Hi, I'd like a folding camera quadcopter in our range. It's a first drone for families: take it to the park, see the picture live on a phone, film the kids. It should look like a grown-up camera drone. We own the brand and a contract factory builds it, so stick to parts that any such factory can buy. Plan on 100,000 a year. It sells at about $70, so the craft has to leave the factory for under $22.

Folded, with the obstacle sensor still on, it must go into the pouch we already sell, 145 x 95 x 75 mm inside. Keep take-off weight under 180 g so a knock doesn't hurt anyone. I want 15 minutes in the air, in a light breeze of up to 5 m/s, and the motors should last 200 flights. Beginners come down hard, so think about that. The arms must stay open in flight, yet a child should be able to fold them. The camera has to turn from level to straight down while flying.

The obstacle sensor is a plug-in extra. It looks ahead, behind, to both sides and up, goes on and off by hand, and must not fit the wrong way round. The craft should look finished without it. We'll sell spare batteries, so they must swap without tools and charge from a 5 V, 1 A micro-USB lead within 3 hours. It flies with our existing 2.4 GHz handset.

**Design reasoning**

## Loads behind the brief

I plan on 150 g, so the weight is 1.47 N and each rotor carries 0.37 N in hover. The pieces as drawn come to 162 g, 1.08 times as much, which the check at the end allows for. For a beginner's landing I take ten times the weight on one foot, 15 N. A hand also pushes each arm against its open stop; I allow 5 N at the motor.

## 293 mm of rotors in a 145 mm pouch

Hover power falls as the propeller grows. An 80 mm propeller needs about 117/80 = 1.5 times the ideal power of a 117 mm one, so I want the big one. The front motors then stand 176 mm apart and the open craft is 176 + 117 = 293 mm wide. The arms must fold along the body, where front and rear arms want the same space.

| Choice | Option | Result |
|---|---|---|
| Folded arms | Side by side, one level | 2 x (17.3 waist + 7.6 arm + 9.3 pod + 13.4 parked blade) = 95 mm before any gap: too wide |
| | **Stacked, front arms 25 mm higher** | about 81 mm wide |
| Motors | Brushed, geared | cheaper, but brushes wear: a poor bet for 200 flights |
| | **Brushless, direct** | only ball bearings wear |
| Camera | Stabilised gimbal | several motors and a driver: too dear at $22 |
| | **One micro servo** | tilts only |
| Battery | Bare cell on a lead | children would pull on a soft pouch |
| | **Slide-in cartridge** | swaps by hand |

Stacking has its price. The front motors need long legs and the rear ones only short feet. The rear arms must fold first, so that the front legs can pass. The rear blades turn only about 22 mm above the ground. Each blade hinges on its own screw, so it lies back along the arm for packing and spinning pulls it straight. Bare tips at 49 m/s can cut a child, so each rotor must get a clip-on guard that comes off for the pouch; its shape and its toll on flight time are to be worked out.

## Fifteen minutes against 180 g

Each rotor takes 3.8 N·mm at 8,000 rpm in hover, which is 3.2 W at the shaft. The bought 1503 motor peaks at 6 N·mm. Lift follows torque, so full lift is 6/3.8 = 1.58 times the planned weight.

One 1,600 mAh cell holds 5.9 Wh and weighs 31 g. At its 10 C rating it gives 16 A, against 4 x 3.5 + 0.7 = 14.7 A at full throttle. The battery plug's 15 A is the closer limit, so its heating is to be tested. A second cell would bring the craft to 162 + 31 = 193 g and add cost, so one it is. The check shows what that does to flight time.

## Arms that stay open and let wires through

Each arm turns on a 4.2 mm post below and a hollow 5 mm trunnion above. Five wires leave through the trunnion on the fold axis, so folding only twists them.

Friction alone could hold an arm, but it fades as plastic wears. A sprung plunger drops into a notch in the arm's eye instead. The 0.4 mm wire spring is squeezed 1 mm at 5.5 N/mm. The notch lies 3° beyond the stop, so the nose keeps pressing the arm against it with 5.5 x tan 28° x 3.7 = 11 N·mm before friction. The rotor's reaction is 6 N·mm at the motor's peak, and I allow 8. I expect about 20 N·mm to start the fold and 50 to clear the notch, or 50 / 74 = 0.7 N of a finger at the motor; that is still to be tested.

Landing sets the pivots. At a rear foot, 15 N x 76 mm over 8.6 mm between bearings gives 133 N. At the post's root that makes 133 x 1.75 / 6.8 = 34 MPa, near the 40 MPa or so where ABS yields. One bridge holds both front trunnions in closed rings, so the two arms' loads meet in its bar.

## A camera that only nods

The pod weighs under 8 g. Even with all of that 10 mm off the axis it needs 0.8 N·mm, and the servo is rated for 8. Through the 90° sweep the pod clears the floor by 3.2 mm and the bracket tongues behind it by 0.6 mm. The round drums beside it, like the lens ornaments in the nose, serve the grown-up look.

## Two things that users pull off

The battery cartridge slides in from the tail and forms part of it. A tongue in its floor latches it, and the finger that presses the pad hooks behind a lip to pull. Charger and micro-USB socket sit in the cartridge, so a spare charges on its own. The socket is at the inner end, so the pack must come out to charge.

The obstacle module has an infrared emitter for each of the five directions and one receiver. A sleeve round its pins reaches 1 mm beyond them and carries a key rib, so it finds the opening before the pins touch and fits one way only. Two ramped hooks hold it. Without the module, a flush cover shuts the bay.

## Pieces and processes

At 100,000 a year every plastic piece is injection moulded. That asks for even walls of 1.0 to 1.3 mm, about 1° of draft and hollows that open one way. The arms are therefore open below and get a cover.

| Pieces | Material | Why |
|---|---|---|
| Shells, covers, tail plate, tray, camera pod, module, battery case | ABS | cheap, stiff, takes thread-forming screws |
| Arms, pivot bridge, camera brackets | PC-ABS | tougher where knocks land |
| Blades | PA6 | bends in a strike |
| Detent plungers | acetal | slides on the arm's eye |
| Light windows, camera face plate | PC | tough, and clear where light must pass |
| Detent springs | spring steel | coiled wire |
| Three circuit boards | FR4 | etched and reflowed |

Motors, servo, cameras with the Wi-Fi video board, cell and connectors are bought as units.

## Wires

Three motor wires and two lamp wires run inside each arm and are soldered to the main board, which saves 12 motor contacts. The rear ones climb in a chase outside the battery bay. The camera's leads leave at the pod's back and slide in a slot under the nose. A 31 mm quarter-wave wire under the roof receives the handset.

## Building and opening it

1. Screw the motors to the arms, lay in the wires and close the covers.
2. Set the rear arms in the lower shell and shut them in with the tail plate and its plungers.
3. Fit the tray and main board, then the front plungers and arms, then the bridge.
4. Add nose cover, camera, belly cover and upper shell.
5. Fit blades, module and battery.

Four screws from below free the upper shell. A blade changes with one screw; a motor needs soldering.

## Check against the brief

| Target | Verdict |
|---|---|
| 145 x 95 x 75 mm folded | Met: 127 x 81 x 67 mm, module on, blades parked; a 2 Ah cell, 10 x 2 / 1.6 = 12.5 mm thick instead of 10, still leaves 5 mm of height |
| Under 180 g | 162 g by the pieces' volumes and stated weights, before wires; the 2 Ah cell takes 31 x 0.4 / 1.6 = 8 g more, which leaves only 10 g for wires, guards, pins and any heavier motors; to be weighed |
| A knock hurts nobody | Missed while the blade tips are bare; the guards' shape has to be worked out within that weight |
| 15 minutes | Missed in steady hover: at 162 g each motor draws 1.8 x 1.08 x √1.08 = 2.0 A, and 1.6 Ah / (4 x 2.0 + 0.7 A) = 11 minutes. The craft is rated at that, 8.7 x 3.7 = 32 W; 18 W would give 20 minutes, but needs motors over 90 % efficient. 15 at the full 180 g needs a 2 Ah cell and motors that draw at most (2 / 0.25 - 0.7) / 4 = 1.8 A there, so 3.2 x 1.2 x √1.2 / (1.8 x 3.7) = 63 % efficient against 48 % now. Whether such motors can be bought, and last 15 minutes with guards on, is to be tested |
| 5 m/s breeze | To be tested with guards on; full lift is 6 / (3.8 x 1.08) = 1.46 times the weight without them, but only 6 / (3.8 x 1.2) = 1.3 times at 180 g |
| 200 flights | To be tested; hover takes 3.8 x 1.08 = 4.1 N·mm at 162 g and 3.8 x 1.2 = 4.6 at 180 g, past the 4 that the motor is rated for, so the better motors must be rated for that too |
| Hard landings | Missed from a metre up; below that to be tested with steel pins in, as the plastic posts' 34 MPa becomes 34 x 1.2 = 41 at 180 g, past yield |
| Arms stay open, a child folds them | Holding the rotor's reaction met: 11 against 8 N·mm; gusts and folding effort to be tested |
| Camera level to straight down | Met: 0 to 90° |
| Obstacles on four sides and above | Each of the five directions has an emitter, but the one receiver stands only 0.7 mm out of the cap; its range each way, in sunlight too, is to be tested with guards on, as the front ones stand just under the side beams |
| Module by hand, one way round, bay looks finished | One way round met: the key rib stands out 1 mm, and the opening has only 0.5 mm of play. Hooks hold the module and a flush cover finishes the bay; pull-off force to be tested |
| Battery without tools | Met: at most 3 x 2,200 x 2.74 x 0.9 / 13.5³ = 7 N on the pad; the pull against the plug is to be tested |
| Charge within 3 hours | 1.6 Ah / 0.8 A = 2 hours plus the taper, or 2.5 plus the taper with the 2 Ah cell; to be tested |
| 2.4 GHz handset | The aerial suits the band; the radio must also use the handset's protocol, which the buyer has yet to give us; reach to be tested |
| Live picture on a phone | Wi-Fi board fitted; to be tested |
| Grown-up look | To be tested with buyers |
| 100,000 a year | Moulding and bought units suit it, but mould cavities, cycle times and suppliers' output are to be worked out. Suppliers must also confirm that any factory can buy the parts, above all a motor with blade threads |
| Under $22 | Not costed; guards, pins, better motors and the larger cell add to it. One cell, one servo, soldered wires and a front arm cover that fits both sides serve it |

These weak spots stay open. A crash from a metre onto one leg can break a pivot. Steel pins with wide flanges must replace the plastic posts, as the floor that holds them is only 1.2 mm thick, and drop tests must show whether floor, trunnions and arms then hold. The arms turn only 0.3 to 0.4 mm above that floor, so where the flanges sit and what clamps them is still to be worked out. The rear stops are meant for about 5 N of a hand at the motor, but their strength is still to be worked out; a guard's rim, some 60 mm further out, nearly doubles the lever, so the guard must give way first or the stops grow thicker, and knocks there are to be tested. The low rear blades will catch long grass; longer legs can lift them only by the 5 mm left in the pouch, so the guards must keep grass out. The 480p picture is not stabilised; whether that will do for filming children must be asked of the buyer, and if not, the camera must change.

The model that follows still has bare rotors, plastic posts, the thirstier motor and the smaller cell. Guards and pins must be in before anything is released, and the motor and cell settled by then too.

design.py (build123d, millimetres) builds the pieces and their assembly, and ends with product, the parts list, where each made piece names the folder of its shop programs. Its other words: bodies: what moves as one, the first standing still; joins: how the copies of a body hold; joints: a tree, each at 0 in the pose drawn; after: joints that move first; holds_by: the pair that keeps a setting, or hand, or load; stops: copies that meet at the end of a range; followers: pushed along until they touch; springs: their two ends; cables: drawn only; order: each copy with the way it comes from, and how far; show: about six seconds of the product at work; comes_out: pulls right out; beside: lies by the product; limbs: a latch, tab or flap that bends as part of its piece; yearly: how many are made in a year; spec: the ratings, loads, sizes and flows of such a product; drives: what moves each axis; tools: tool points with their payload; balances: it walks, flies, swims or balances. Part 1 of 3:

FILE: design.py
"""Folding camera quadcopter: four brushless rotors on folding arms, a tilting camera and a plug-in obstacle module."""

import functools
import math
from collections import namedtuple

from build123d import *

# x to the craft's right, y toward the nose, z up; the origin is on the floor under the middle of the rotors.

SIDES = (1, -1)
WALL = 1.2  # lower shell and covers
SKIN = 1.3  # upper shell and nose cover
THIN = 1.1  # arms, camera pod and module
DRAFT = 1.0
RIB_DRAFT = 0.6
GLUE_PLAY = 0.1  # on a cemented round seat
TOP_Z = 53  # above all of the body

# Thread-forming screws: thread, pilot hole, clearance hole, head, head height, boss, counterbore
Screw = namedtuple("Screw", "d pilot clear head high boss bore")
SHELL_SCREW = Screw(1.7, 1.35, 2.0, 3.2, 1.4, 3.6, 3.6)
SMALL_SCREW = Screw(1.4, 1.1, 1.6, 2.7, 1.15, 2.9, 2.9)
SEAT, PILOT_DEEP = 1.1, 6.6  # plastic under a screw's head; the longest core pin
REGISTER, REGISTER_PLAY = 1, 0.15  # each boss of the body sinks so far into its seat, which locates the mouldings before the screws go in

# Levels of the body
BELLY_Z = 7.4
TUB_Z = 14.3  # underside of the battery bay
BAY_Z = TUB_Z + WALL
HIP_Z = 18.3  # underside of the rear shoulders
HIP_SEAM_Z = 24
LEDGE_Z = 30  # underside of the front shoulders
SEAM_Z = LEDGE_Z + WALL
HOOD_Z = 41.3  # rim over the front arms
BROW_Z = 43.5  # seam along the nose's sides
CHIN_SEAM = [(10, 38.8), (22, BROW_Z)]  # x, z of the seam across the nose

# Outlines in plan, right half from tail to nose: x, y, corner radius
WAIST = 17.3
SPINE = 15.3  # half width between the folded front motors
HOOD_Y = 12.8  # where the front shoulders leave the waist
STEP_Y = -14.8  # where the seam steps down to the rear shoulders
NOSE_PLAN = [(WAIST, HOOD_Y, 0), (26.7, 21.3, 2.5), (25.2, 47, 60), (23.3, 63.8, 1.5), (10, 70.9, 14)]
TOP_PLAN = [(SPINE, -56, 0), (SPINE, -37, 10), (WAIST, -28, 10), *NOSE_PLAN]
TAIL_PLAN = [(9.3, -49.2, 12), (40, -36, 0), (40, 110, 0)]
TAIL_RAKE = 25
HIP_PLAN = [(9.5, -49.8, 14), (22, -43.6, 20), (28.6, -29.8, 3), (15, -14.4, 0)]
HIP_ROOF = [(SPINE, 31.1), (30, 25.9)]  # x, z
TUB_HALF, NECK_HALF, TUB_TAIL_Y, TUB_NOSE_Y = 15.6, 12.4, -46.3, 49.8
TUB_FRONT = [(TUB_HALF, 26.6, 2), (NECK_HALF, 30.6, 2), (NECK_HALF, TUB_NOSE_Y, 2)]
CHIN = [(25.5, 41, LEDGE_Z), (16.4, 67.4, 32.8), (23.3, 62.6, 34.7)]  # facet under each cheek
CHIN_RAKE = 32
NOSE_SEAM = [(9, 54.3), (30, 44.7)]
SEAM_GAP = 0.25
FINGER_NOTCH = [(7.5, -35, 2.5), (11, -41.5, 2.5)]  # under the tail, for the battery latch

# The roof, section by section: y, height at the middle, then x, z of the middle panel's edge, the brow's foot, the ridge and the outer edge
ROOF = [
    (-58, 39.2, 8.5, 39.0, 13.8, 38.6, 18.8, 33.2, 26.0, 31.6),
    (-43, 42.9, 8.5, 42.7, 13.8, 42.2, 18.8, 36.8, 26.0, 35.2),
    (-25, 45.8, 8.5, 45.6, 13.8, 45.1, 18.8, 39.8, 26.0, 38.2),
    (-5, 47.4, 9.0, 47.2, 13.8, 46.7, 18.8, 41.6, 26.0, 40.0),
    (4, 47.6, 10.0, 47.3, 13.8, 46.9, 18.4, 43.6, 26.0, 41.6),
    (14, 47.5, 10.6, 47.2, 13.6, 47.3, 17.2, 47.3, 26.0, 44.6),
    (30, 47.3, 10.8, 47.0, 13.4, 47.5, 16.8, 48.3, 25.0, 45.8),
    (44, 46.4, 9.4, 46.1, 12.8, 47.0, 16.4, 49.1, 24.2, 46.8),
    (54, 44.3, 8.6, 44.1, 12.4, 45.8, 16.2, 49.2, 23.2, 47.3),
    (62, 42.5, 8.5, 42.3, 12.3, 43.9, 16.6, 47.2, 22.4, 47.0),
    (74, 39.8, 8.5, 39.6, 12.3, 39.9, 17.2, 40.6, 21.2, 41.4),
]
ROOF_BLENDS = (4.0, 0.8, 1.2, 1.8, 1.5)  # how far each crease is rounded, from the middle outward
ROOF_EDGE = (3.4, -7.4)  # the fall beyond the outer edge

# Details of the roof
PANEL_HALF, PANEL_Y, PANEL_RADII, PANEL_RIB = 10.4, (-41.6, -4.8), (9, 7.5), 1.6
GROOVES, GROOVE_PITCH, GROOVE_W, GROOVE_DEEP, BORDER_DEEP = 9, 1, 0.6, 0.3, 0.45  # grooves on each side
HOOD_GROOVE = [(11.2, 21), (WAIST + 0.4, HOOD_Y - 0.3)]
BUTTON_Y, BUTTON_R, BUTTON_SLOT, BUTTON_NECK, BUTTON_ROOT_Y, BUTTON_T = 6.4, 3.7, 0.8, 3.6, 0.4, 0.9
HIP_VENTS, HIP_VENT_Y, HIP_VENT_W = (19.5, 22.5), (-37.8, -30.8), 1.4
TOP_LENS_AT, TOP_LENS_Z, TOP_LENS_D, DISH_D, LENS_PEG = (18.5, 59.4), 46.2, 5.6, 8.4, 3
FRONT_LENS_AT, FRONT_LENS_D, FRONT_LENS_LONG = (19.2, 66.1, 37.7), 6, 4.4
WINDOW_W, WINDOW_H = 13, 3.4  # light windows in the arms and the tail
TAIL_RIM_Z = 30.7

# Screw places in the body, right side: x, y, and the level that the head bears on
HIP_SCREW, HOOD_SCREW, NOSE_SCREW = (20, -25.4, 21), (19.3, 44.2, 39.5), (11, 59.5, 36)
UNDER_SEAT_Z = BELLY_Z + 1.5
BELLY_SCREWS, TAIL_SCREWS = [(10, -8.8), (6.9, 37.5)], [(10, -20), (12, -31)]
BRACKET_SCREWS = [(6.6, 46), (9.7, 42.2)]
TONGUE_X, TONGUE_Y, TONGUE_Z, GUSSET_Y = 4.6, (39.9, 50.9), (TUB_Z - WALL, BAY_Z), 43  # the camera brackets' tongues

# Arms, right side. Along x from the pivot, at their true height
Arm = namedtuple("Arm", "pivot angle fold length low high pod root_low root_high step skew detent dimple")
FRONT = Arm(pivot=(21.3, 31.3), angle=25.9, fold=-113.3, length=74.2, low=31.5, high=44, pod=42, root_low=31.5, root_high=41, step=15, skew=-43, detent=135, dimple=9.7)
REAR = Arm(pivot=(22.3, -33), angle=-25.1, fold=115.6, length=70.6, low=6.5, high=18, pod=14.6, root_low=9, root_high=18, step=10.8, skew=48, detent=215, dimple=10.4)
ARM_HALF, ARM_EDGE_R, POD_R = 3.8, 1.4, 9.3
POST_D, POST_HIGH, TRUNNION_D, TRUNNION_HIGH, PIVOT_PLAY, WIRE_BORE = 4.2, 3.5, 5, 2.4, 0.2, 3
BRIDGE_Y, BRIDGE_SCREW, RING_D, RING_TOP = (27.9, 35.5), (14.4, 30.2), 7.2, 43.5  # the bridge that holds both front trunnions
JAMB_X, JAMB_FLAT, JAMB_RELIEF, BRACE_X = {FRONT: (0.4, 7), REAR: (-0.7, 5)}, 1.6, 0.45, (2.8, 3.9)  # the open stops' jambs and the front ones' braces, along the arm
LUG_X, LUG_LONG, LUG_SKEW, LUG_Z, LUG_LEAD_IN = (1.4, 2.6), 4, 1.2, 15.8, (0.5, 1)  # the lugs behind the rear jambs
WEB_X = (3.1, 3.8)  # the edge of the webs at their feet, by the post and by the jamb
WIRE_WAY, ROOT_TAPER = 1.4, (8, 13.5)  # half the wires' slot through the root, and where the root's thick walls run out
LEG_X, LEG_HALF = ((0.8, 7.8), (1.2, 6.2)), (3.3, 2.5)  # from the motor's axis, at the top and at the tip
FOOT_PLAN = [(1.5, -5.1, 1.5), (6, -5.1, 1.5), (8.7, 0, 7.5), (6, 5.1, 1.5), (1.5, 5.1, 1.5)]
WINDOW_X = 37.2
COVER_SCREW_X, COVER_SCREW_BACK = 23.5, 14  # from the pivot and from the motor
GUARD_SLOT = 2.6

# Detent: a sprung plunger whose nose drops into two V notches in the arm's eye; distances run outward from the pivot
NOTCH_APEX, NOTCH_R, NOTCH_ANGLE, NOSE_R, NOSE_HALF, NOSE_ANGLE = 3.05, 0.4, 65, 0.5, 1.2, 45  # the angles are those of each flank
DETENT_LEAD = 3  # each notch lies so far beyond its stop, so that the nose presses the arm against the stop
NOSE_TIP = (NOSE_R + NOTCH_APEX * math.sin(math.radians(NOTCH_ANGLE))) / math.sin(math.radians(NOTCH_ANGLE - DETENT_LEAD)) - NOSE_R
PLUNGER_W, PLUNGER_H, PLUNGER_BODY, PLUNGER_PLAY = 4.4, 5.4, (5.4, 9.5), 0.3
POCKET_LIP, POCKET_END, POCKET_WALL = (4.05, 5.1), 10.3, 1.05
# Pivots, notches and plungers get silicone grease. The spring presses with 5.5 N; the arm starts to leave its notch at 20 N mm and is out at 50; the rotor's reaction is 8 N mm at most
SPRING_WIRE, SPRING_D, SPRING_COILS, SPRING_FREE, SPRING_FITTED = 0.4, 2.5, 5, 5.2, 4.2

# Motor 1503, from its mounting face
MOTOR_SUNK, BASE_R, BASE_T, MOTOR_PCD, MOTOR_SCREW_HEAD = 2.4, 7.7, 2, 11, 4
BELL_R, BELL_Z, BELL_SEAM, BELL_TOP, SHAFT_D = 8.9, 2.8, 8, 9.3, 1.5
BEARING_D, BEARING_T, BEARING_Z = 4, 1.2, (0.8, 5.4)  # 681X
TEETH, STATOR_R, STATOR_Z = 9, 7.2, (3.3, 6.3)

# Blades: distance from the hinge, leading edge, trailing edge, their heights over the bell, thickness
BLADE = [
    (1.5, 2.0, -2.0, 3.9, 2.9, 1.9), (5, 3.6, -3.8, 4.4, 2.1, 1.7), (9, 4.8, -5.4, 4.8, 1.3, 1.4), (14, 5.4, -7.0, 5.0, 0.7, 1.2),
    (20, 5.5, -8.1, 5.0, 0.5, 1.1), (26, 5.3, -8.3, 4.8, 0.8, 1.0), (33, 4.8, -7.8, 4.6, 1.3, 1.0), (40, 4.0, -6.6, 4.3, 1.9, 0.9),
    (47, 3.2, -4.8, 4.0, 2.5, 0.8), (53.5, 2.3, -2.7, 3.7, 2.9, 0.7),
]
BLADE_EDGE = 0.6  # land along both edges
HINGE_R, ROOT_D, ROOT_HIGH, SHOULDER_D, SHOULDER_HIGH, BLADE_HEAD_D = 5.1, 5.6, 5.5, 2.4, 4.7, 3.8

# Rotors: arm, side, 1 if it turns anticlockwise, the angle of the first hinge, and where the two blades point
Rotor = namedtuple("Rotor", "name arm side hand angle blades")
ROTORS = [Rotor("front right", FRONT, 1, 1, 67, (-53, 122)), Rotor("front left", FRONT, -1, -1, -16, (45, -139)),
          Rotor("rear right", REAR, 1, -1, 80, (44, -126)), Rotor("rear left", REAR, -1, 1, 42, (141, -44))]

# Camera; the pod's sizes run forward from the tilt axis
TILT_Y, TILT_Z = 64.8, 15.2
POD_W, POD_H, POD_CORNER, POD_BACK, POD_CREASE, POD_FACE = 24, 16.4, 3.5, -11.7, 6.4, 10.2
FACE_W, FACE_H, FACE_T, LENS_X, LENS_D = 21.4, 12.6, 1, 5.2, 5
DRUM_D, DRUM_X, BRACKET_X, AXLE_D = 13, (12.4, 17.8), 16, 5.4
BRACKET = [(45.6, TUB_Z - WALL, 0), (TILT_Y, TUB_Z - WALL, 0), (TILT_Y, 20, 0), (51.5, 22.8, 3), (45.6, 20, 1.5)]  # y, z
SERVO_X, SERVO_Y, SERVO_H, SERVO_SHAFT, SERVO_FLAT = (-7.6, 4.9), (-10.3, 3.2), 6.2, 3, 1.1

# Obstacle module
PLINTH_HALF, PLINTH_Y, PLINTH_Z, PLINTH_DRAFT, PLINTH_CHAMFER = 11.2, (12.8, 43.8), (45.4, 52.4), 7.5, 0.8
NECK_W, NECK_Y = 8.7, (17.4, 38.3)
HEAD_HALF, HEAD_Y, HEAD_Z = 12.4, (16.8, 38.4), (58, 65)
BEZEL_HALF, BEZEL_LONG = 12.8, 3
DIAMOND_Y, DIAMOND_SIDE, WELL_WALL, CHIMNEY_AT, CHIMNEY_D, CHIMNEY_HIGH = 29.9, 5.2, 0.95, (6.4, 24), 4.8, 2.4
EYE_W, EYE_H, EYE_Y, FRONT_EYE_W = 3, 4.2, 27.6, 8.6
MODULE_SCREWS = [(3.3, 33.5), (-5.9, 20.9)]
MODULE_BOARD_Z, MODULE_BOARD_T, MODULE_BOARD_HOLE = 59.8, 0.8, 3.4
MODULE_TOP = MODULE_BOARD_Z + MODULE_BOARD_T
HOOK_X, HOOK_Y, HOOK_W, BARB = 6.2, 30.7, 4, 0.4
SHROUD_Z, SHROUD_WALL, SHROUD_PLAY, KEY_W = 38.7, 1.05, 0.18, 1.2  # the sleeve round the pins ends 1 beyond them
NAIL_SLOT, COVER_GROOVE_Y = (8.6, 0.6), 22  # the lid that shuts the bay when the module is off
GRIP_W, GRIP_Z, GRIP_BUMP = 5, 40.3, 0.22  # its legs pinch the socket with about 3 N

# Main board and its tray
BOARD_Z, BOARD_T = 35.6, 1.0
BOARD_PLAN = [(14, -30, 2.5), (14, 25.5, 1), (11.3, 27.5, 1), (11.3, 43, 1.5)]
BOARD_FRONT_SCREW, BOARD_REAR_SCREW = (8.3, 33), (11, -11)
PHASE_PAD_X, PHASE_PAD_Y, PHASE_PITCH, PHASE_HOLE = 12.7, {FRONT: 21.5, REAR: -21}, 2, 0.7
LAMP_PADS, SERVO_PLUG_X, VIDEO_PLUG_X = {FRONT: [(9.6, 40.8), (9.6, 38.8)], REAR: [(11.4, -28.2), (9.4, -28.2)]}, 4, -3.6
AERIAL_PAD, AERIAL_LONG = (-12.4, 1), 31  # a quarter wave at 2.44 GHz
TRAY_TAIL_Y, FENCE_Y, CHASE_Y = -45, -29, (-27.4, -23.4)  # the bay's walls rise to the tray as far as FENCE_Y; the rear wires climb outside them, in a chase
PLUG_Y, PLUG_Z, PLUG_PITCH, PLUG_X, PLUG_HOLE = 28.6, 26.8, 3.6, 0, 1.6
SWITCH_TRAVEL, BUTTON_PLAY = 0.25, 0.15
VIDEO_HALF, VIDEO_Y, VIDEO_Z, FLOW_Y, VIDEO_SCREWS = 9.5, (-2.5, 29), (11.4, 12.2), 4.5, [(7, 0.2), (-7, 26.3)]

# Battery cartridge
PACK_HALF, PACK_NOSE_Y, PACK_Z, PACK_WALL = 14.05, 25.3, (BAY_Z + 0.1, 29.3), 1.0
PACK_TAIL = [HIP_PLAN[0], (PACK_HALF, -47.5, 1.2)]
CELL, CELL_Y, CELL_Z, CELL_TAB = (25, 60, 10), -16.4, 18.6, (5, 9)  # 102560 pouch
RUNNER_Z = PACK_Z[1] + THIN + 0.15  # the runners that roof the bay
LATCH_W, LATCH_T, LATCH_Y, LATCH_BARB_Y, LATCH_BARB = 12, 1.4, (-47.5, -29.5), -43.6, 0.9
# About 4 N on the pad frees the barbs; at 1.0 of travel the tongue's tip meets a post of the lid, 0.3 short of the cell
PAD_HALF, PAD_Y, PAD_PROUD, LATCH_PLAY, LATCH_STOP = 2.7, -43, 1.5, 0.3, 1.5
LIP_HALF, LIP_HIGH = 9.5, 4.5  # the finger that presses the pad hooks behind this lip
CHARGER_Y, CHARGER_Z, CHARGER_HALF, USB_X = (14.2, 24.1), 23.6, 12.7, -8.3
CHARGER_NOTCH = (11.1, 15.4)  # the board's rear corners, which bear on two ribs when a plug is pushed in
CHARGER_CHIP, CHARGE_LAMPS = (7, 18), [(2.2, 17.5), (2.2, 18.6)]
THERMISTOR_AT, THERMISTOR_D, THERMISTOR_HOLE, THERMISTOR_PADS = (0, 4), 1.6, 0.5, [(0.5, 15.3), (0.5, 16.7)]
PLUG_BLADE, PLUG_LEAD_IN = (0.6, 2.6), 0.5

# Power switch, as sold
TACT_SWITCH_W = 6  # body, both ways
TACT_SWITCH_H = 5  # height of the button's top over the board
TACT_SWITCH_HB = 3.5  # height of the body over the board
TACT_SWITCH_BUTTON = 3.5  # button diameter
TACT_SWITCH_RIM = 5  # height of the button's round part; below H if a square head for a cap stands on it
TACT_SWITCH_SQ = 0.0  # side of the square head, 0 if none
TACT_SWITCH_PX = 8  # terminals apart along x, middle of hole or pad
TACT_SWITCH_PY = 4.5  # terminals apart along y
TACT_SWITCH_LEG = 0.7  # terminal width
TACT_SWITCH_PIN = 0  # terminal length below the board's top, 0 for surface mount
TACT_SWITCH_SPAN = 9  # width over the terminals

# The module's stacking header and its socket, 2.54 mm standard
HEADER_Y, HEADER_PINS, HEADER_PITCH, HEADER_WIDE, HEADER_PIN, HEADER_PIN_LONG = 24.9, 4, 2.54, 2.5, 0.64, 21.5
HEADER_LONG = HEADER_PINS * HEADER_PITCH
SOCKET_HIGH, SOCKET_SLOT, SOCKET_DEEP, CONTACT_W, CONTACT_T, CONTACT_TAIL = 8.5, 0.9, 6.5, 0.6, 0.25, 3


# ---------------------------------------------------------------- shapes that the mouldings share


def slope(degrees):
    return math.tan(math.radians(degrees))


def whole(half):
    """Both halves of an outline whose right half is given."""
    return [*half, *[(-c[0], *c[1:]) for c in reversed(half)]]


def rect(x0, x1, y0, y1, r=0):
    return [(x0, y0, r), (x1, y0, r), (x1, y1, r), (x0, y1, r)]


def pair(solid):
    return [solid, solid.mirror(Plane.YZ)]


def outline(corners, inset=0.0, z=0.0):
    """A closed wire through corners (x, y, radius), listed anticlockwise, moved inward by inset."""
    points, turns = [Vector(c[0], c[1], z) for c in corners], []
    for k, (point, corner) in enumerate(zip(points, corners)):
        a, b = (point - points[k - 1]).normalized(), (points[(k + 1) % len(points)] - point).normalized()
        half = math.atan2(a.cross(b).Z, a.dot(b)) / 2
        inward, way = Vector(-(a + b).Y, (a + b).X).normalized(), math.copysign(1, half)
        point += inward * (inset / math.cos(half))
        r = max(corner[2] - way * inset, 0.2) if len(corner) > 2 and corner[2] else 0
        reach = r * math.tan(abs(half))
        turns.append((point - a * reach, point + inward * (way * r * (1 / math.cos(half) - 1)), point + b * reach))
    edges = []
    for this, after in zip(turns, turns[1:] + turns[:1]):
        if (this[2] - this[0]).length > 1e-6:
            edges.append(Edge.make_three_point_arc(*this))
        if (after[0] - this[2]).length > 1e-6:
            edges.append(Edge.make_line(this[2], after[0]))
    return Wire(edges)


def prism(corners, z0, z1, inset=0.0, draft=DRAFT, true_at=None, on=Plane.XY):
    """An outline drawn from z0 to z1, narrowing that way by its draft. It has its given size at z0, or at true_at."""
    way, level = math.copysign(1, z1 - z0), z0 if true_at is None else true_at
    if not draft:
        return on * Solid.extrude(Face(outline(corners, inset, z0)), (0, 0, z1 - z0))
    return on * Solid.make_loft([outline(corners, inset + (z - level) * way * slope(draft), z) for z in (z0, z1)], ruled=True)


def across(profile, y0, y1):
    """A profile in x and z, drawn along y."""
    return Solid.extrude(Face(Wire.make_polygon([(x, y0, z) for x, z in profile])), (0, y1 - y0, 0))


def along(profile, x0, x1):
    """A profile in y and z, drawn along x."""
    return Solid.extrude(Face(Wire.make_polygon([(x0, y, z) for y, z in profile])), (x1 - x0, 0, 0))


def block(x0, x1, y0, y1, z0, z1):
    return Solid.make_box(x1 - x0, y1 - y0, z1 - z0, Plane((x0, y0, z0)))


def peg(x, y, z0, z1, d, draft=RIB_DRAFT):
    """A round boss or hole, d across at z0 and narrowing toward z1; a negative draft widens it."""
    base, high = Plane((x, y, z0), x_dir=(0.6, 0.8, 0), z_dir=(0, 0, z1 - z0)), abs(z1 - z0)
    return Solid.make_cone(d / 2, d / 2 - high * slope(draft), high, base) if draft else Solid.make_cylinder(d / 2, high, base)


def turned(profile, x=0, y=0):
    """A profile (radius, z), revolved about an upright axis."""
    return Pos(x, y) * Rot(0, 0, 53) * Solid.revolve(Face(Wire.make_polygon([(r, 0, z) for r, z in profile])), 360, Axis.Z)


def screw_boss(screw, x, y, tip, root):
    return peg(x, y, tip, root, screw.boss, -RIB_DRAFT)


def pilot(screw, x, y, mouth, floor):
    return peg(x, y, mouth, min(max(floor, mouth - PILOT_DEEP), mouth + PILOT_DEEP), screw.pilot + 0.07)


def screw_seat(screw, x, y, head, foot, collar=REGISTER):
    """The hollow post that a screw from below clamps; its collar has a lead-in, and takes the boss."""
    floor, r = head + SEAT, (screw.boss + REGISTER_PLAY) / 2
    top, mouth = floor + collar, r + collar * slope(RIB_DRAFT)
    socket = turned([(0, floor), (r, floor), (mouth, top - 0.3), (mouth + 0.3, top), (0, top)], x, y)
    return peg(x, y, top, foot, screw.bore + 2 * SEAT, -RIB_DRAFT) - socket


def counterbore(screw, x, y, head):
    deep = 10.5
    return turned([(0, head - deep), (screw.bore / 2 + deep * slope(RIB_DRAFT), head - deep), (screw.bore / 2, head), (screw.clear / 2, head),
                   (screw.clear / 2, head + SEAT + 0.5), (0, head + SEAT + 0.5)], x, y)


def eased(rows, count):
    """Rows at even steps of their first number, on curves that pass through the given rows and never overshoot them."""
    rates = [[(v - u) / (b[0] - a[0]) for u, v in zip(a, b)] for a, b in zip(rows, rows[1:])]
    slopes = [rates[0], *([2 * p * q / (p + q) if p * q > 0 else 0 for p, q in zip(a, b)] for a, b in zip(rates, rates[1:])), rates[-1]]
    out = []
    for i in range(count):
        s = rows[0][0] + (rows[-1][0] - rows[0][0]) * i / (count - 1)
        k = max(k for k in range(len(rows) - 1) if rows[k][0] <= s + 1e-9)
        h = rows[k + 1][0] - rows[k][0]
        t = (s - rows[k][0]) / h
        out.append([(1 + 2 * t) * (1 - t) ** 2 * a + t * (1 - t) ** 2 * h * p + t * t * (3 - 2 * t) * b + t * t * (t - 1) * h * q
                    for a, b, p, q in zip(rows[k], rows[k + 1], slopes[k], slopes[k + 1])])
    return out


# ---------------------------------------------------------------- the body's skin


def roof_section(row, inset):
    y, middle, *rest = row
    half = [*zip(rest[::2], rest[1::2]), (rest[-2] + ROOF_EDGE[0], rest[-1] + ROOF_EDGE[1])]
    line = [Vector(x, y, z) for x, z in [*reversed(half), (0, middle), *[(-x, z) for x, z in half]]]
    ways = [(b - a).normalized() for a, b in zip(line, line[1:])]
    downs = [Vector(-w.Z, 0, w.X) for w in ways]
    line = [p + (a + b) * (inset / (1 + a.dot(b))) for p, a, b in zip(line, [downs[0], *downs], [*downs, downs[-1]])]
    edges, last = [], line[0]
    for point, a, b, reach in zip(line[1:], ways, ways[1:], [*ROOF_BLENDS[:0:-1], *ROOF_BLENDS]):
        edges += [Edge.make_line(last, point - a * reach), Edge.make_bezier(point - a * reach, point, point + b * reach)]
        last = point + b * reach
    rim = [last, line[-1], Vector(line[-1].X, y, TUB_Z), Vector(line[0].X, y, TUB_Z), line[0]]
    return Wire([*edges, *(Edge.make_line(a, b) for a, b in zip(rim, rim[1:]))])


@functools.cache
def roof(inset=0.0):
    """All that lies under the sculpted top of the body."""
    return Solid.make_loft([roof_section(row, inset) for row in eased(ROOF, 23)])


@functools.cache
def spine(inset=0.0):
    """The hood, waist and raked tail, inset from the outside."""
    low = SEAM_Z - 1.5 - 2 * inset
    sides = prism(whole(TOP_PLAN), low, TOP_Z, inset, true_at=SEAM_Z)
    tail = prism(whole(TAIL_PLAN), low - 1, TOP_Z - 2, inset / math.cos(math.radians(TAIL_RAKE)), TAIL_RAKE, true_at=SEAM_Z)
    return (sides & tail) & roof(inset)


def hip_caps(inset=0.0):
    """The low rear shoulders, from their seam up."""
    tent = [(x, z - 1.06 * inset) for x, z in HIP_ROOF]
    return prism(whole(HIP_PLAN), HIP_SEAM_Z - inset, 33, inset, true_at=HIP_SEAM_Z) & across(whole([(30, HIP_Z), *reversed(tent)]), -60, 0)


def at_pivot(arm, side=1):
    """An open arm's own frame."""
    return Pos(side * arm.pivot[0], arm.pivot[1]) * Rot(0, 0, arm.angle if side > 0 else 180 - arm.angle)


def on_stop(arm, x, off=0.0):
    """A point in plan beside the right arm's open face, x along it: the shell's wall ends on this line, and stops the arm."""
    point = (at_pivot(arm) * Pos(x, -math.copysign(ARM_HALF + 0.03 + off, arm.fold))).position
    return (point.X, point.Y)


def front_slot(z0, z1, off=0.0):
    """The room behind the front arms' stops."""
    return prism(whole([(on_stop(FRONT, 30)[0], HOOD_Y - 0.2), on_stop(FRONT, 30, off), on_stop(FRONT, -3, off)]), z0, z1, draft=-DRAFT)


def under_nose_seam():
    return across(whole([(60, 0), (60, BROW_Z), *reversed(CHIN_SEAM)]), 30, 100)


def nose_side(gap):
    """All that lies ahead of the seam between upper shell and nose cover."""
    return prism(whole([*NOSE_SEAM, (30, 90)]), 23, TOP_Z + 5, gap, 0)


def under_upper_rim():
    """What lies under the upper shell's stepped rim."""
    hood = along([(HOOD_Y - 0.25, SEAM_Z - 1), (45, SEAM_Z - 1), (45, HOOD_Z), (HOOD_Y - 0.05, HOOD_Z)], -60, 60)
    nose = under_nose_seam() - front_slot(SEAM_Z - 1, TOP_Z, -0.2)
    waist = along([(STEP_Y - 0.5, 0), (60, 0), (60, SEAM_Z), (STEP_Y - 0.1, SEAM_Z)], -60, 60)
    bay = prism(rect(SKIN - WAIST - 0.1, WAIST - SKIN + 0.1, -24, 0), 13, SEAM_Z, true_at=SEAM_Z)
    mouth = prism(rect(-PACK_HALF - 0.3, PACK_HALF + 0.3, -90, -35), 13, TAIL_RIM_Z, true_at=TAIL_RIM_Z)
    return [hood, nose, waist, bay, mouth, prism(rect(-WINDOW_W / 2 - 0.05, WINDOW_W / 2 + 0.05, -90, -44), 13, TAIL_RIM_Z + WINDOW_H + 0.15, true_at=TAIL_RIM_Z + WINDOW_H)]


def d_shape(half, y0, y1, r=0.8):
    """Square at the back, round in front."""
    return [(-half, y0, r), (half, y0, r), (half, y1, half), (-half, y1, half)]


def plinth_recess(inset=0.0, low=PLINTH_Z[0]):
    return prism(d_shape(PLINTH_HALF, *PLINTH_Y), low, TOP_Z, inset - 0.15, -DRAFT)


def shroud_plan(grow=0.0):
    """Round the module's socket."""
    x, y = HEADER_LONG / 2 + SHROUD_PLAY + grow, HEADER_WIDE / 2 + SHROUD_PLAY + grow
    return rect(-x, x, HEADER_Y - y, HEADER_Y + y)


def key_plan(grow=0.0):
    """The rib behind the shroud, which keeps the module from going in the wrong way round."""
    back = shroud_plan(SHROUD_WALL)[0][1]
    return rect(-KEY_W / 2 - grow, KEY_W / 2 + grow, back - 1 - grow, back + 0.5)


def bay_openings():
    floor, play = PLINTH_Z[0], 0.25
    mouth = shroud_plan(SHROUD_WALL + play)
    holes = [mouth, key_plan(play + 0.15), *(rect(x - 0.9, x + 0.9, HOOK_Y - HOOK_W / 2 + 0.1 - play, HOOK_Y + HOOK_W / 2 + play) for x in (HOOK_X - 0.8, 0.8 - HOOK_X))]
    return [prism(mouth, floor - 0.3, floor + 0.1, draft=-45), *(prism(hole, floor - WALL - 1, floor + 1, draft=0) for hole in holes)]


def panel_groove(x):
    """A V groove that follows the roof from the tail toward the button."""
    sections = []
    for y, middle, edge_x, edge_z, foot_x, foot_z, *_ in eased(ROOF, 23)[2:11]:
        z = middle + (edge_z - middle) * x / edge_x if x < edge_x else edge_z + (foot_z - edge_z) * (x - edge_x) / (foot_x - edge_x)
        sections.append(Wire.make_polygon([(x, y, z - GROOVE_DEEP), (x + GROOVE_W * 0.75, y, z + GROOVE_DEEP / 2), (x - GROOVE_W * 0.75, y, z + GROOVE_DEEP / 2)]))
    return Solid.make_loft(sections)


def roof_grooves():
    """The ribbed panel inside its border, through which its middle rib runs out, and a groove across each side of the hood."""
    (y0, y1), (r0, r1), ((xa, ya), (xb, yb)) = PANEL_Y, PANEL_RADII, HOOD_GROOVE
    panel = whole([(PANEL_HALF, y0, r0), (PANEL_HALF, y1, r1)])
    with BuildSketch(Plane.XY.offset(39)) as lines:
        add(Face(outline(panel)))
        add([Face(outline(panel, GROOVE_W)), Face(outline(rect(-PANEL_RIB / 2, PANEL_RIB / 2, y0 - 1, y0 + 1)))], mode=Mode.SUBTRACT)
        for side in SIDES:
            add(Face(outline([(side * x, y) for x, y in [(xa, ya), (xb, yb), (xb + 0.35, yb + 0.3), (xa + 0.35, ya + 0.3)][::side]])))
    borders = Compound([Solid.extrude(face, (0, 0, 12)) for face in lines.sketch.faces()]) - roof(BORDER_DEEP)
    field = prism(panel, 39, TOP_Z, GROOVE_W / 2, 0)
    return [*borders.solids(), *[groove for k in range(GROOVES) for groove in pair(panel_groove((PANEL_RIB + GROOVE_W) / 2 + k * GROOVE_PITCH) & field)]]


def button_slot():
    with BuildSketch(Plane.XY.offset(43)) as slot:
        for grow, mode in ((BUTTON_SLOT, Mode.ADD), (0, Mode.SUBTRACT)):
            with Locations((0, BUTTON_Y)):
                Circle(BUTTON_R + grow, mode=mode)
                Rectangle(BUTTON_NECK + 2 * grow, BUTTON_Y - BUTTON_ROOT_Y, align=(Align.CENTER, Align.MAX), mode=mode)
    return Solid.extrude(slot.sketch.face(), (0, 0, 10))


def make_upper_shell():
    px, py = FRONT.pivot
    inside = roof(SKIN / 2)
    with BuildPart() as shell:
        foot = prism(whole([(SPINE, -60, 0), *TOP_PLAN[1:3], (WAIST, -10, 0)]), SEAM_Z - 2.2, SEAM_Z + 0.1, -2.3, 38) & prism(whole(HIP_PLAN), HIP_SEAM_Z, 33, 0.4)
        jamb = prism(rect(SPINE - 1, WAIST, STEP_Y - 4, STEP_Y + 1), HIP_SEAM_Z, SEAM_Z - 0.5, 0.02, true_at=SEAM_Z)
        overhang = block(-20, 20, -55, -44, HIP_SEAM_Z, SEAM_Z) - prism(whole(HIP_PLAN), HIP_SEAM_Z - 1, 33, 0.02, true_at=HIP_SEAM_Z)
        add([spine() - [nose_side(-SEAM_GAP / 2), overhang], hip_caps(), foot, *pair(jamb)])
        add([spine(SKIN), hip_caps(SKIN)], mode=Mode.SUBTRACT)
        add(under_upper_rim(), mode=Mode.SUBTRACT)
        # inside: cheeks that close the arm slots, pads on the bridge's rings, ribs on the tray, the module's floor and bosses
        cheek = prism(rect(WAIST - SKIN - 0.1, WAIST - 0.35, HOOD_Y - 1, 25), SEAM_Z, TOP_Z, draft=-RIB_DRAFT)
        pad = prism(rect(px + 1.8, px + 3.6, py - 2.4, py + 2.4), RING_TOP + 0.05, TOP_Z, draft=-RIB_DRAFT)
        press = prism(rect(WAIST - 2.9, WAIST - 0.9, -8.6, -7.6), SEAM_Z + THIN, TOP_Z, draft=-RIB_DRAFT)
        add(pair(prism(rect(9, 10, TRAY_TAIL_Y - 3, TRAY_TAIL_Y + 2), SEAM_Z + THIN, TOP_Z, draft=-RIB_DRAFT) & spine(SKIN / 2)))
        hood_boss = screw_boss(SHELL_SCREW, *HOOD_SCREW[:2], HOOD_SCREW[2] + SEAT, TOP_Z)
        pip = peg(0, BUTTON_Y + 1.2, BOARD_Z + BOARD_T + TACT_SWITCH_H + BUTTON_PLAY, TOP_Z, 1.8, -RIB_DRAFT)
        floor = plinth_recess(-1.0, PLINTH_Z[0] - WALL)
        add([part & inside for part in (*pair(cheek), *pair(pad), *pair(press), *pair(hood_boss), pip, floor)])
        add(pair(screw_boss(SHELL_SCREW, *HIP_SCREW[:2], HIP_SCREW[2] + SEAT, 33) & across([(0, 13), (30, 13), *[(x, z - 0.6) for x, z in reversed(HIP_ROOF)]], -60, 0)))
        add(pair(pilot(SHELL_SCREW, *HOOD_SCREW[:2], HOOD_SCREW[2], 46)) + pair(pilot(SHELL_SCREW, *HIP_SCREW[:2], HIP_SCREW[2], 27.6)), mode=Mode.SUBTRACT)
        chase = prism(rect(TUB_HALF, WAIST - 1, *CHASE_Y), HIP_SEAM_Z, SEAM_Z + 3, true_at=SEAM_Z)
        add(pair(peg(px, py, HOOD_Z - 1, RING_TOP + 0.05, RING_D + 0.2)) + pair(chase), mode=Mode.SUBTRACT)
        # the module's recess, with a keyed opening for its shroud and a slot for each hook
        add([plinth_recess(), *bay_openings()], mode=Mode.SUBTRACT)
        # ribbed panel, power button and shoulder vents
        add([*roof_grooves(), button_slot()], mode=Mode.SUBTRACT)
        add(block(-BUTTON_NECK / 2 - 0.4, BUTTON_NECK / 2 + 0.4, BUTTON_ROOT_Y, BUTTON_Y - BUTTON_R + 0.6, 45, ROOF[4][1] - BUTTON_T - 0.1), mode=Mode.SUBTRACT)  # thins its tongue
        for x in HIP_VENTS:
            add(pair(prism(rect(x - HIP_VENT_W / 2, x + HIP_VENT_W / 2, *HIP_VENT_Y, 0.5), 25.6, 33, draft=0)), mode=Mode.SUBTRACT)
    return shell.part


def lens_dish():
    r, z = DISH_D / 2, TOP_LENS_Z
    return turned([(0, z - 3), (LENS_PEG / 2, z - 3), (LENS_PEG / 2, z), (TOP_LENS_D / 2 + 0.1, z), (r, z + 1.7), (r + 0.3, z + 5), (0, z + 5)], *TOP_LENS_AT)


def lens_blend():
    """A hollow sweep from the dish's rim down into the brow, widest toward the middle of the nose."""
    (x, y), r, z = TOP_LENS_AT, DISH_D / 2 + 0.62, TOP_LENS_Z + 1.8
    return Solid.make_loft([Wire.make_circle(r + grow, Plane((x - 0.85 * grow, y - 0.2 * grow, z - drop), x_dir=(0, -1, 0))) for grow, drop in ((0, 0), (1, 2.6), (3.5, 6.2))])


def make_nose_cover():
    r, z = DISH_D / 2, TOP_LENS_Z
    with BuildPart() as cover:
        add(spine() & nose_side(SEAM_GAP / 2))
        add([spine(SKIN), under_nose_seam()], mode=Mode.SUBTRACT)
        mound = turned([(0, z - 1.6), (r - 0.9, z - 1.6), (r + 0.6, z - 0.9), (r + 0.6, z + 1.8), (0, z + 1.8)], *TOP_LENS_AT)
        blend = lens_blend() - [roof(SKIN / 2), under_nose_seam()]
        add(pair((mound + blend) & prism(whole(TOP_PLAN), SEAM_Z, TOP_Z, 0.15)))
        add(pair(lens_dish()), mode=Mode.SUBTRACT)
        # screw bosses
        add([boss & roof(SKIN / 2) for boss in pair(screw_boss(SHELL_SCREW, *NOSE_SCREW[:2], NOSE_SCREW[2] + SEAT, TOP_Z))])
        add(pair(pilot(SHELL_SCREW, *NOSE_SCREW[:2], NOSE_SCREW[2], 42.2)), mode=Mode.SUBTRACT)
    return cover.part


def make_top_lens():
    with BuildPart() as lens:
        with BuildSketch(Plane.XZ):
            with BuildLine():
                Polyline((0, 2.3), (0, -1.6), (LENS_PEG / 2 - 0.3, -1.6), ((LENS_PEG - GLUE_PLAY) / 2, -1.3), ((LENS_PEG - GLUE_PLAY) / 2, 0), (TOP_LENS_D / 2, 0), (TOP_LENS_D / 2, 0.5))
                TangentArc((0, 2.3), (TOP_LENS_D / 2, 0.5), tangent=(1, 0))
            make_face()
        revolve(axis=Axis.Z)
    return lens.part


def make_front_lens():
    """An ornament: a barrel with a blind lens in its mouth. z runs forward, from its face."""
    r = (FRONT_LENS_D - GLUE_PLAY) / 2
    with BuildPart() as lens:
        with BuildSketch(Plane.XZ):
            with BuildLine():
                Polyline((0, -0.3), (0, -1.8), (r - 1.3, -1.8), (r - 1.2, -FRONT_LENS_LONG), (r - 0.3, -FRONT_LENS_LONG), (r, 0.3 - FRONT_LENS_LONG), (r, -0.2), (r - 0.2, 0), (r - 0.9, 0), (r - 1.4, -0.8))
                TangentArc((0, -0.3), (r - 1.4, -0.8), tangent=(1, 0))
            make_face()
        revolve(axis=Axis.Z)
    return lens.part


def make_light_window():
    """z runs outward from the wall's inner face, y up from its rim."""
    with BuildPart() as window:
        with BuildSketch():
            Rectangle(WINDOW_W, WINDOW_H, align=(Align.CENTER, Align.MIN))
        extrude(amount=THIN)
        with BuildSketch():
            with Locations((0, THIN + 0.05)):
                Rectangle(WINDOW_W + 2, WINDOW_H - 0.4, align=(Align.CENTER, Align.MIN))
        extrude(amount=-1)
    return window.part


# ---------------------------------------------------------------- lower shell and the covers under it


def tub(inset=0.0, top=33):
    return prism(whole([(TUB_HALF, TUB_TAIL_Y - 9 * inset, 0), *TUB_FRONT]), top, TUB_Z + inset, inset, true_at=SEAM_Z)


def foredeck(inset=0.0):
    """The ledge along the waist, the front shoulders and the nose, whose underside rises to the chin."""
    lean = (BROW_Z - SEAM_Z) * slope(DRAFT)
    plan = [(WAIST + 2 * lean, STEP_Y - 4 * inset, 0), (WAIST + 2 * lean, HOOD_Y + 2 * lean, 0), *NOSE_PLAN[1:]]
    deck = prism(whole(plan), BROW_Z + 4 * inset, LEDGE_Z + inset, inset + lean, true_at=BROW_Z)
    a, b, c = (Vector(p) + (0, 0, inset) for p in CHIN)
    facet = (b - a).cross(c - a) * -1
    rake = (b - (0, 0.55 * inset, 0), Vector(0, -1, slope(CHIN_RAKE)))
    for origin, normal in ((a, Vector(0, a.Z - b.Z, b.Y - a.Y)), (a, facet), (Vector(-a.X, a.Y, a.Z), Vector(-facet.X, facet.Y, facet.Z)), rake):
        deck = deck.split(Plane(origin, z_dir=normal), Keep.TOP)
    return deck


def hips(inset=0.0):
    return prism(whole(HIP_PLAN), HIP_SEAM_Z + inset, HIP_Z + inset, inset, true_at=HIP_SEAM_Z)


def over_lower_rim():
    """What lies over the lower shell's stepped rim."""
    rear = along([(-90, HIP_SEAM_Z), (STEP_Y - 0.2, HIP_SEAM_Z), (STEP_Y + 0.3, TOP_Z), (-90, TOP_Z)], -60, 60)
    waist = block(-60, 60, STEP_Y - 1, HOOD_Y + 1, SEAM_Z, TOP_Z)
    nose = block(-60, 60, 31, 99, 33, TOP_Z) - under_nose_seam()
    return [rear, waist, front_slot(SEAM_Z, TOP_Z), nose]


def at_detent(arm, side=1):
    """x runs from the pivot along the plunger, and z = 0 is its pocket's floor."""
    return Pos(side * arm.pivot[0], arm.pivot[1], SEAM_Z if arm is FRONT else BELLY_Z + WALL) * Rot(0, 0, arm.detent if side > 0 else 180 - arm.detent)


def detent_pocket(arm):
    """Guides the right plunger; its lips keep it in until the arm is fitted."""
    nose, body = NOSE_HALF + PIVOT_PLAY / 2, (PLUNGER_W + PIVOT_PLAY) / 2
    half = [(POCKET_LIP[0] - 1, nose), (POCKET_LIP[1], nose), (POCKET_LIP[1], body), (POCKET_END, body)]
    walls = prism(rect(POCKET_LIP[0], POCKET_END + POCKET_WALL, -body - POCKET_WALL, body + POCKET_WALL, 1.2), -0.2, PLUNGER_H, draft=RIB_DRAFT, true_at=0)
    return at_detent(arm) * (walls - prism([*[(x, -y) for x, y in half], *half[::-1]], -1, PLUNGER_H + 1, draft=-RIB_DRAFT, true_at=0))


def detent_keeper(arm, root):
    """The rib that shuts the right plunger in from above."""
    return at_detent(arm) * prism(rect(POCKET_LIP[1], PLUNGER_BODY[1] - 0.8, -0.5, 0.5), PLUNGER_H + PLUNGER_PLAY, root - at_detent(arm).position.Z, draft=-RIB_DRAFT)


def stop_jamb(arm, floor):
    """Backs the wall's end, which stops the right arm, and ties it to the detent's pocket; it stands clear of the eye."""
    inner, outer = JAMB_X[arm]
    plan = [(inner, JAMB_RELIEF), (JAMB_FLAT, -0.1), (outer, -0.1), (outer, WALL), (JAMB_FLAT, WALL), (inner, WALL + JAMB_RELIEF)]
    return prism([on_stop(arm, *corner) for corner in plan[::1 if arm is FRONT else -1]], floor - 0.5, arm.root_high - 0.6, draft=RIB_DRAFT, true_at=floor)


def stop_brace():
    """Leads the front stop's force straight into the hood's screw post."""
    return prism([on_stop(FRONT, x, off) for x, off, _ in rect(*BRACE_X, WALL / 2, 6.6)], LEDGE_Z, FRONT.root_high - 0.9, draft=RIB_DRAFT, true_at=SEAM_Z)


def stop_lug():
    """Backs the top of the right rear jamb; its end has a lead-in for the tail plate."""
    (inner, outer), (back, up), face = LUG_X, LUG_LEAD_IN, -ARM_HALF - WALL
    plan = [(outer, WALL), (inner, WALL), (inner - LUG_SKEW, WALL + LUG_LONG), (outer - LUG_SKEW, WALL + LUG_LONG)]
    lug = prism([on_stop(REAR, *corner) for corner in plan], HIP_Z + 0.5, LUG_Z, draft=RIB_DRAFT, true_at=HIP_Z)
    return lug - at_pivot(REAR) * along([(face - back, LUG_Z), (face, LUG_Z), (face, LUG_Z + up)], 0, 2 * outer)


def stop_web(floor):
    """Ties the right rear jamb to the pivot's post, level with the thrust ring."""
    inner, (at_post, at_jamb) = JAMB_X[REAR][0], WEB_X
    plan = [(at_post, -ARM_HALF), (inner, -ARM_HALF), (inner, WALL / 2), (at_jamb, WALL / 2)]
    return prism([on_stop(REAR, *corner) for corner in plan], floor - 0.2, REAR.root_low - 0.05, draft=RIB_DRAFT)


def bay_fence():
    """Carries the right wall of the battery bay up behind the step in the seam, as far as the upper shell lets it."""
    inner, low = TUB_HALF - WALL - (SEAM_Z - HIP_SEAM_Z) * slope(DRAFT), PACK_Z[1] - 0.4
    wall = prism(rect(inner, inner + 1.14, TRAY_TAIL_Y + 1, STEP_Y + 0.4), HIP_SEAM_Z - 0.3, SEAM_Z, draft=RIB_DRAFT, true_at=HIP_SEAM_Z)
    return wall - along([(TRAY_TAIL_Y, low), (FENCE_Y - 0.5, low), (FENCE_Y, SEAM_Z), (TRAY_TAIL_Y, SEAM_Z)], 0, WAIST)


def pivot_post(arm, floor):
    """A thrust ring and a post with a lead-in, on which the right arm's eye turns."""
    r, ring = POST_D / 2, arm.root_low - 0.05
    return turned([(0, floor - 0.2), (ARM_HALF - 0.6, floor - 0.2), (ARM_HALF - 0.6, ring), (r, ring), (r, ring + POST_HIGH - 0.4), (r - 0.4, ring + POST_HIGH), (0, ring + POST_HIGH)], *arm.pivot)


def post_core(arm):
    return peg(*arm.pivot, arm.root_low - 3, arm.root_low + 1.1, POST_D - 2)


def holes_from_below():
    """In the lower shell: the shell screws' counterbores, the camera brackets' pilot holes and the cores of the pivot posts."""
    holes = [*(counterbore(SHELL_SCREW, *place) for place in (HIP_SCREW, HOOD_SCREW, NOSE_SCREW)), *(pilot(SMALL_SCREW, x, y, TUB_Z, TONGUE_Z[0] + 6.6) for x, y in BRACKET_SCREWS), post_core(FRONT)]
    return [one for hole in holes for one in pair(hole)]


def front_lens_holes(ahead=3):
    x, y, z = FRONT_LENS_AT
    return pair(Solid.make_cylinder(FRONT_LENS_D / 2, FRONT_LENS_LONG + ahead, Plane((x, y - FRONT_LENS_LONG, z), z_dir=(0, 1, 0))))

def make_lower_shell():
    outside = tub().fuse(foredeck(), hips())
    with BuildPart() as shell:
        add(outside)
        add([tub(WALL, 34), foredeck(WALL)], mode=Mode.SUBTRACT)
        add(pair(hips(WALL) & prism(rect(TUB_HALF - 0.2, 40, -60, 0), HIP_Z, 28, draft=-DRAFT, true_at=HIP_Z + WALL)), mode=Mode.SUBTRACT)
        add(pair(stop_jamb(FRONT, SEAM_Z) & foredeck(WALL / 2)))
        add(over_lower_rim(), mode=Mode.SUBTRACT)
        # inside: the fence between battery and rear wires, pivots and detents, screw seats and bosses, the rear stops' lugs, and the stops of the battery and the front lenses
        add(pair(bay_fence()))
        add(pair(pivot_post(FRONT, SEAM_Z)) + pair(detent_pocket(FRONT)) + pair(detent_keeper(REAR, HIP_Z + 0.5)) + pair(stop_lug()))
        add(pair(prism(rect(NECK_HALF - 1.1, NECK_HALF - 0.1, PACK_NOSE_Y, TUB_FRONT[1][1] - 0.4), 22, BAY_Z - 0.5, draft=-RIB_DRAFT, true_at=BAY_Z)))
        add(pair(peg(*REAR.pivot, HIP_Z + 0.5, REAR.root_high + TRUNNION_HIGH + 0.3, TRUNNION_D + 2.6)))
        add(pair(screw_seat(SHELL_SCREW, *HIP_SCREW, HIP_Z + 0.5)))
        x, y, z = FRONT_LENS_AT
        stop = prism(rect(x - 1.5, x + 3.4, y - FRONT_LENS_LONG - 1.1, y - FRONT_LENS_LONG + 0.1), LEDGE_Z, z + 1.5, draft=RIB_DRAFT, true_at=z - 3)
        hood_post = screw_seat(SHELL_SCREW, *HOOD_SCREW, LEDGE_Z, RING_TOP - HOOD_SCREW[2] - SEAT)
        for part in (hood_post, screw_seat(SHELL_SCREW, *NOSE_SCREW, LEDGE_Z), stop_brace(), stop):
            add(pair(part & foredeck(WALL / 2)))
        add(pair(screw_boss(SHELL_SCREW, *BOARD_FRONT_SCREW, SEAM_Z, BAY_Z - 0.5)) + pair(screw_boss(SHELL_SCREW, *BRIDGE_SCREW, HOOD_Z, SEAM_Z - 0.5)))
        add(pair(prism(rect(TONGUE_X - WALL, NECK_HALF, TONGUE_Y[0] - WALL, TUB_NOSE_Y), BAY_Z - 0.5, TONGUE_Z[1] + WALL) & tub(WALL / 2)))
        add([boss for x, y in BRACKET_SCREWS for boss in pair(screw_boss(SMALL_SCREW, x, y, TONGUE_Z[0] + 7.6, BAY_Z + 0.5))])
        add(bracket_notches(), mode=Mode.SUBTRACT)
        add(pair(prism(rect(BOARD_FRONT_SCREW[0], NECK_HALF - 0.9, BOARD_FRONT_SCREW[1] - 0.9, BOARD_FRONT_SCREW[1] + 0.9), SEAM_Z - 0.5, BAY_Z - 0.5, draft=-RIB_DRAFT)))
        add([boss for x, y in BELLY_SCREWS + TAIL_SCREWS for boss in pair(screw_boss(SHELL_SCREW, x, y, UNDER_SEAT_Z + SEAT, TUB_Z + 0.5))])
        add([hole for x, y in BELLY_SCREWS + TAIL_SCREWS for hole in pair(pilot(SHELL_SCREW, x, y, UNDER_SEAT_Z, TUB_Z + 0.25))], mode=Mode.SUBTRACT)
        add(pair(pilot(SHELL_SCREW, *BOARD_FRONT_SCREW, SEAM_Z + 1, SEAM_Z - 7)) + holes_from_below() + front_lens_holes(), mode=Mode.SUBTRACT)
        add(pair(peg(*REAR.pivot, HIP_Z - 1, HIP_SEAM_Z, TRUNNION_D + PIVOT_PLAY, 0)) + pair(pilot(SHELL_SCREW, *BRIDGE_SCREW, HOOD_Z + 0.5, SEAM_Z)), mode=Mode.SUBTRACT)
        # windows for the battery's latch, the video leads and the camera's leads
        pad, barb, catch = PAD_HALF + LATCH_PLAY, LATCH_W / 2 + LATCH_PLAY, LATCH_BARB_Y - LATCH_PLAY / 2
        add(prism(whole([(pad, TUB_TAIL_Y - 1), (pad, catch), (barb, catch), (barb, catch + 4)]), 13, 16, draft=0), mode=Mode.SUBTRACT)
        add([prism(rect(-3.2, 3.2, 36, 46, 1), 13, 16, draft=0), prism(rect(3.5, 9.5, TUB_NOSE_Y + 1, TUB_NOSE_Y + 4.2, 1), 29, 34, draft=0)], mode=Mode.SUBTRACT)
    return shell.part


def belly(inset=0.0):
    plan = whole([(TUB_HALF, STEP_Y + 0.6, 0.5), *TUB_FRONT])
    return prism(plan, TUB_Z + inset, BELLY_Z + inset, inset, true_at=TUB_Z)


def bracket_notches():
    """The room for the camera brackets' tongues, in the lower shell and the belly cover."""
    return pair(block(TONGUE_X - 0.15, 40, TONGUE_Y[0] - 0.15, 70, TONGUE_Z[0] - 0.15, TONGUE_Z[1]))


def belly_screw_holes():
    return [hole for x, y in BELLY_SCREWS for hole in pair(counterbore(SHELL_SCREW, x, y, UNDER_SEAT_Z))]


def make_belly_cover():
    """Vented tray for the video board, with the flow camera's window"""
    floor = BELLY_Z + WALL
    with BuildPart() as cover:
        add(belly())
        add([belly(WALL), *bracket_notches()], mode=Mode.SUBTRACT)
        add(pair(prism(rect(8.6, 10.6, 13, 23, 0.9), BELLY_Z + 0.2, 0, draft=4)))  # feet
        add(peg(0, FLOW_Y, BELLY_Z + 0.2, BELLY_Z - 1, 10, 25))
        add([seat for x, y in BELLY_SCREWS for seat in pair(screw_seat(SHELL_SCREW, x, y, UNDER_SEAT_Z, floor - 0.5))])
        add([screw_boss(SMALL_SCREW, x, y, VIDEO_Z[0], floor - 0.5) for x, y in VIDEO_SCREWS])
        add([pilot(SMALL_SCREW, x, y, VIDEO_Z[0] + 1, BELLY_Z - 1) for x, y in VIDEO_SCREWS], mode=Mode.SUBTRACT)
        add([*belly_screw_holes(), peg(0, FLOW_Y, 5, floor + 1, 5.4, 0)], mode=Mode.SUBTRACT)
        with BuildSketch(Plane.XY.offset(BELLY_Z - 1)):
            with Locations((0, 17.5)):
                with GridLocations(2.3, 6, 7, 2):
                    SlotOverall(4.8, 1.1, rotation=90)
            with Locations((0, 29.5)):
                with GridLocations(2.3, 6, 5, 2):
                    SlotOverall(4.8, 1.1, rotation=90)
            with Locations((0, -6.5)):
                with GridLocations(2.3, 6, 5, 1):
                    SlotOverall(8, 1.1, rotation=90)
        extrude(amount=WALL + 1.5, mode=Mode.SUBTRACT)
    return cover.part


def tail_pan(inset=0.0):
    plan = whole([*FINGER_NOTCH, (11, -49.1, 1), *HIP_PLAN[1:]])
    return prism(plan, HIP_Z + inset, BELLY_Z + inset, inset + 0.1, true_at=HIP_Z)


def over_tail_rim():
    """The room for the tub, and for the sweep of the rear arms."""
    sweep = [on_stop(REAR, -2), on_stop(REAR, 40), (60, 10), (WAIST, 10), (WAIST, REAR.pivot[1])]
    return [prism(rect(-TUB_HALF, TUB_HALF, -90, 20), TUB_Z, 33, 0.15, -DRAFT), *pair(prism(sweep, BELLY_Z + WALL, 33, draft=-DRAFT))]


def tail_screw_holes():
    return [hole for x, y in TAIL_SCREWS for hole in pair(counterbore(SHELL_SCREW, x, y, UNDER_SEAT_Z))]


def make_tail_plate():
    """Carries the lower bearings and the detents of the rear arms."""
    floor = BELLY_Z + WALL
    with BuildPart() as plate:
        add(tail_pan())
        add(tail_pan(WALL), mode=Mode.SUBTRACT)
        add(pair(stop_jamb(REAR, floor) & tail_pan(WALL / 2)))
        add(over_tail_rim(), mode=Mode.SUBTRACT)
        # posts and their webs, pockets, seats, feet and the way for a driver to the shell's screws
        add(pair(pivot_post(REAR, floor)) + pair(stop_web(floor)) + pair(detent_pocket(REAR)))
        add([seat for x, y in TAIL_SCREWS for seat in pair(screw_seat(SHELL_SCREW, x, y, UNDER_SEAT_Z, floor - 0.5))])
        add(pair(prism(rect(16.8, 18.8, -41, -31, 0.9), BELLY_Z + 0.2, 0, draft=4)))
        add(tail_screw_holes() + pair(post_core(REAR)) + pair(peg(*HIP_SCREW[:2], 6, floor + 0.1, SHELL_SCREW.bore + 0.2, 0)), mode=Mode.SUBTRACT)
    return plate.part


def tray_plan():
    edge = WAIST - SKIN - 0.25
    fence, tail = TUB_HALF - 0.4, SPINE - SKIN - 0.3
    return whole([(tail, TRAY_TAIL_Y, 3), (tail, FENCE_Y - 7, 5), (fence, FENCE_Y, 1), (fence, STEP_Y - 1, 1), (edge, STEP_Y + 1, 1), (edge, 25, 1), (11, 27, 1), (11, BOARD_FRONT_SCREW[1] + 3.2, 2)])


def make_board_tray():
    """Roof of the battery bay, which carries the main board"""
    top = SEAM_Z + THIN
    with BuildPart() as tray:
        add(prism(tray_plan(), SEAM_Z, top, draft=0))
        for x, start, end in ((5.5, TRAY_TAIL_Y + 0.2, 19), (TUB_HALF - WALL - 0.65, FENCE_Y, 24)):  # ramped runners over the battery; the outer pair locates the tray
            add(pair(along([(start, SEAM_Z), (start + 3, RUNNER_Z), (end, RUNNER_Z), (end, SEAM_Z)], x - 0.5, x + 0.5)))
        add(pair(peg(*BOARD_FRONT_SCREW, BOARD_Z, top - 0.5, SHELL_SCREW.clear + 2, -DRAFT)) + pair(screw_boss(SMALL_SCREW, *BOARD_REAR_SCREW, BOARD_Z, top - 0.5)))
        add(pair(peg(*BOARD_FRONT_SCREW, BOARD_Z + 1, SEAM_Z - 1, SHELL_SCREW.clear + 0.1)) + pair(pilot(SMALL_SCREW, *BOARD_REAR_SCREW, BOARD_Z + 1, top - 0.2)), mode=Mode.SUBTRACT)
        add(peg(0, BUTTON_Y, BOARD_Z, top - 0.5, 2.4, -DRAFT))  # props the board under the button
        with BuildSketch(Plane.XY.offset(SEAM_Z)):
            with Locations((PLUG_X, PLUG_Y + 3)):
                Rectangle(8.4, 11.2, align=(Align.CENTER, Align.MAX))
            with Locations((0, 7)):
                with GridLocations(19.4, 10, 2, 3):
                    Circle(2.5)
            with Locations((0, (TRAY_TAIL_Y + STEP_Y) / 2 + 2)):
                SlotOverall(26, 6, rotation=90)
        extrude(amount=THIN, mode=Mode.SUBTRACT)
    return tray.part


def bridge_bores():
    """For the trunnions and the hood's posts, each with a lead-in."""
    bores = ((FRONT.pivot, TRUNNION_D + PIVOT_PLAY), (HOOD_SCREW[:2], SHELL_SCREW.bore + 2 * SEAT + REGISTER_PLAY))
    return [one for at, d in bores for one in pair(turned([(0, HOOD_Z), (d / 2 + 0.3, HOOD_Z), (d / 2, HOOD_Z + 0.3), (d / 2, RING_TOP), (0, RING_TOP)], *at))]
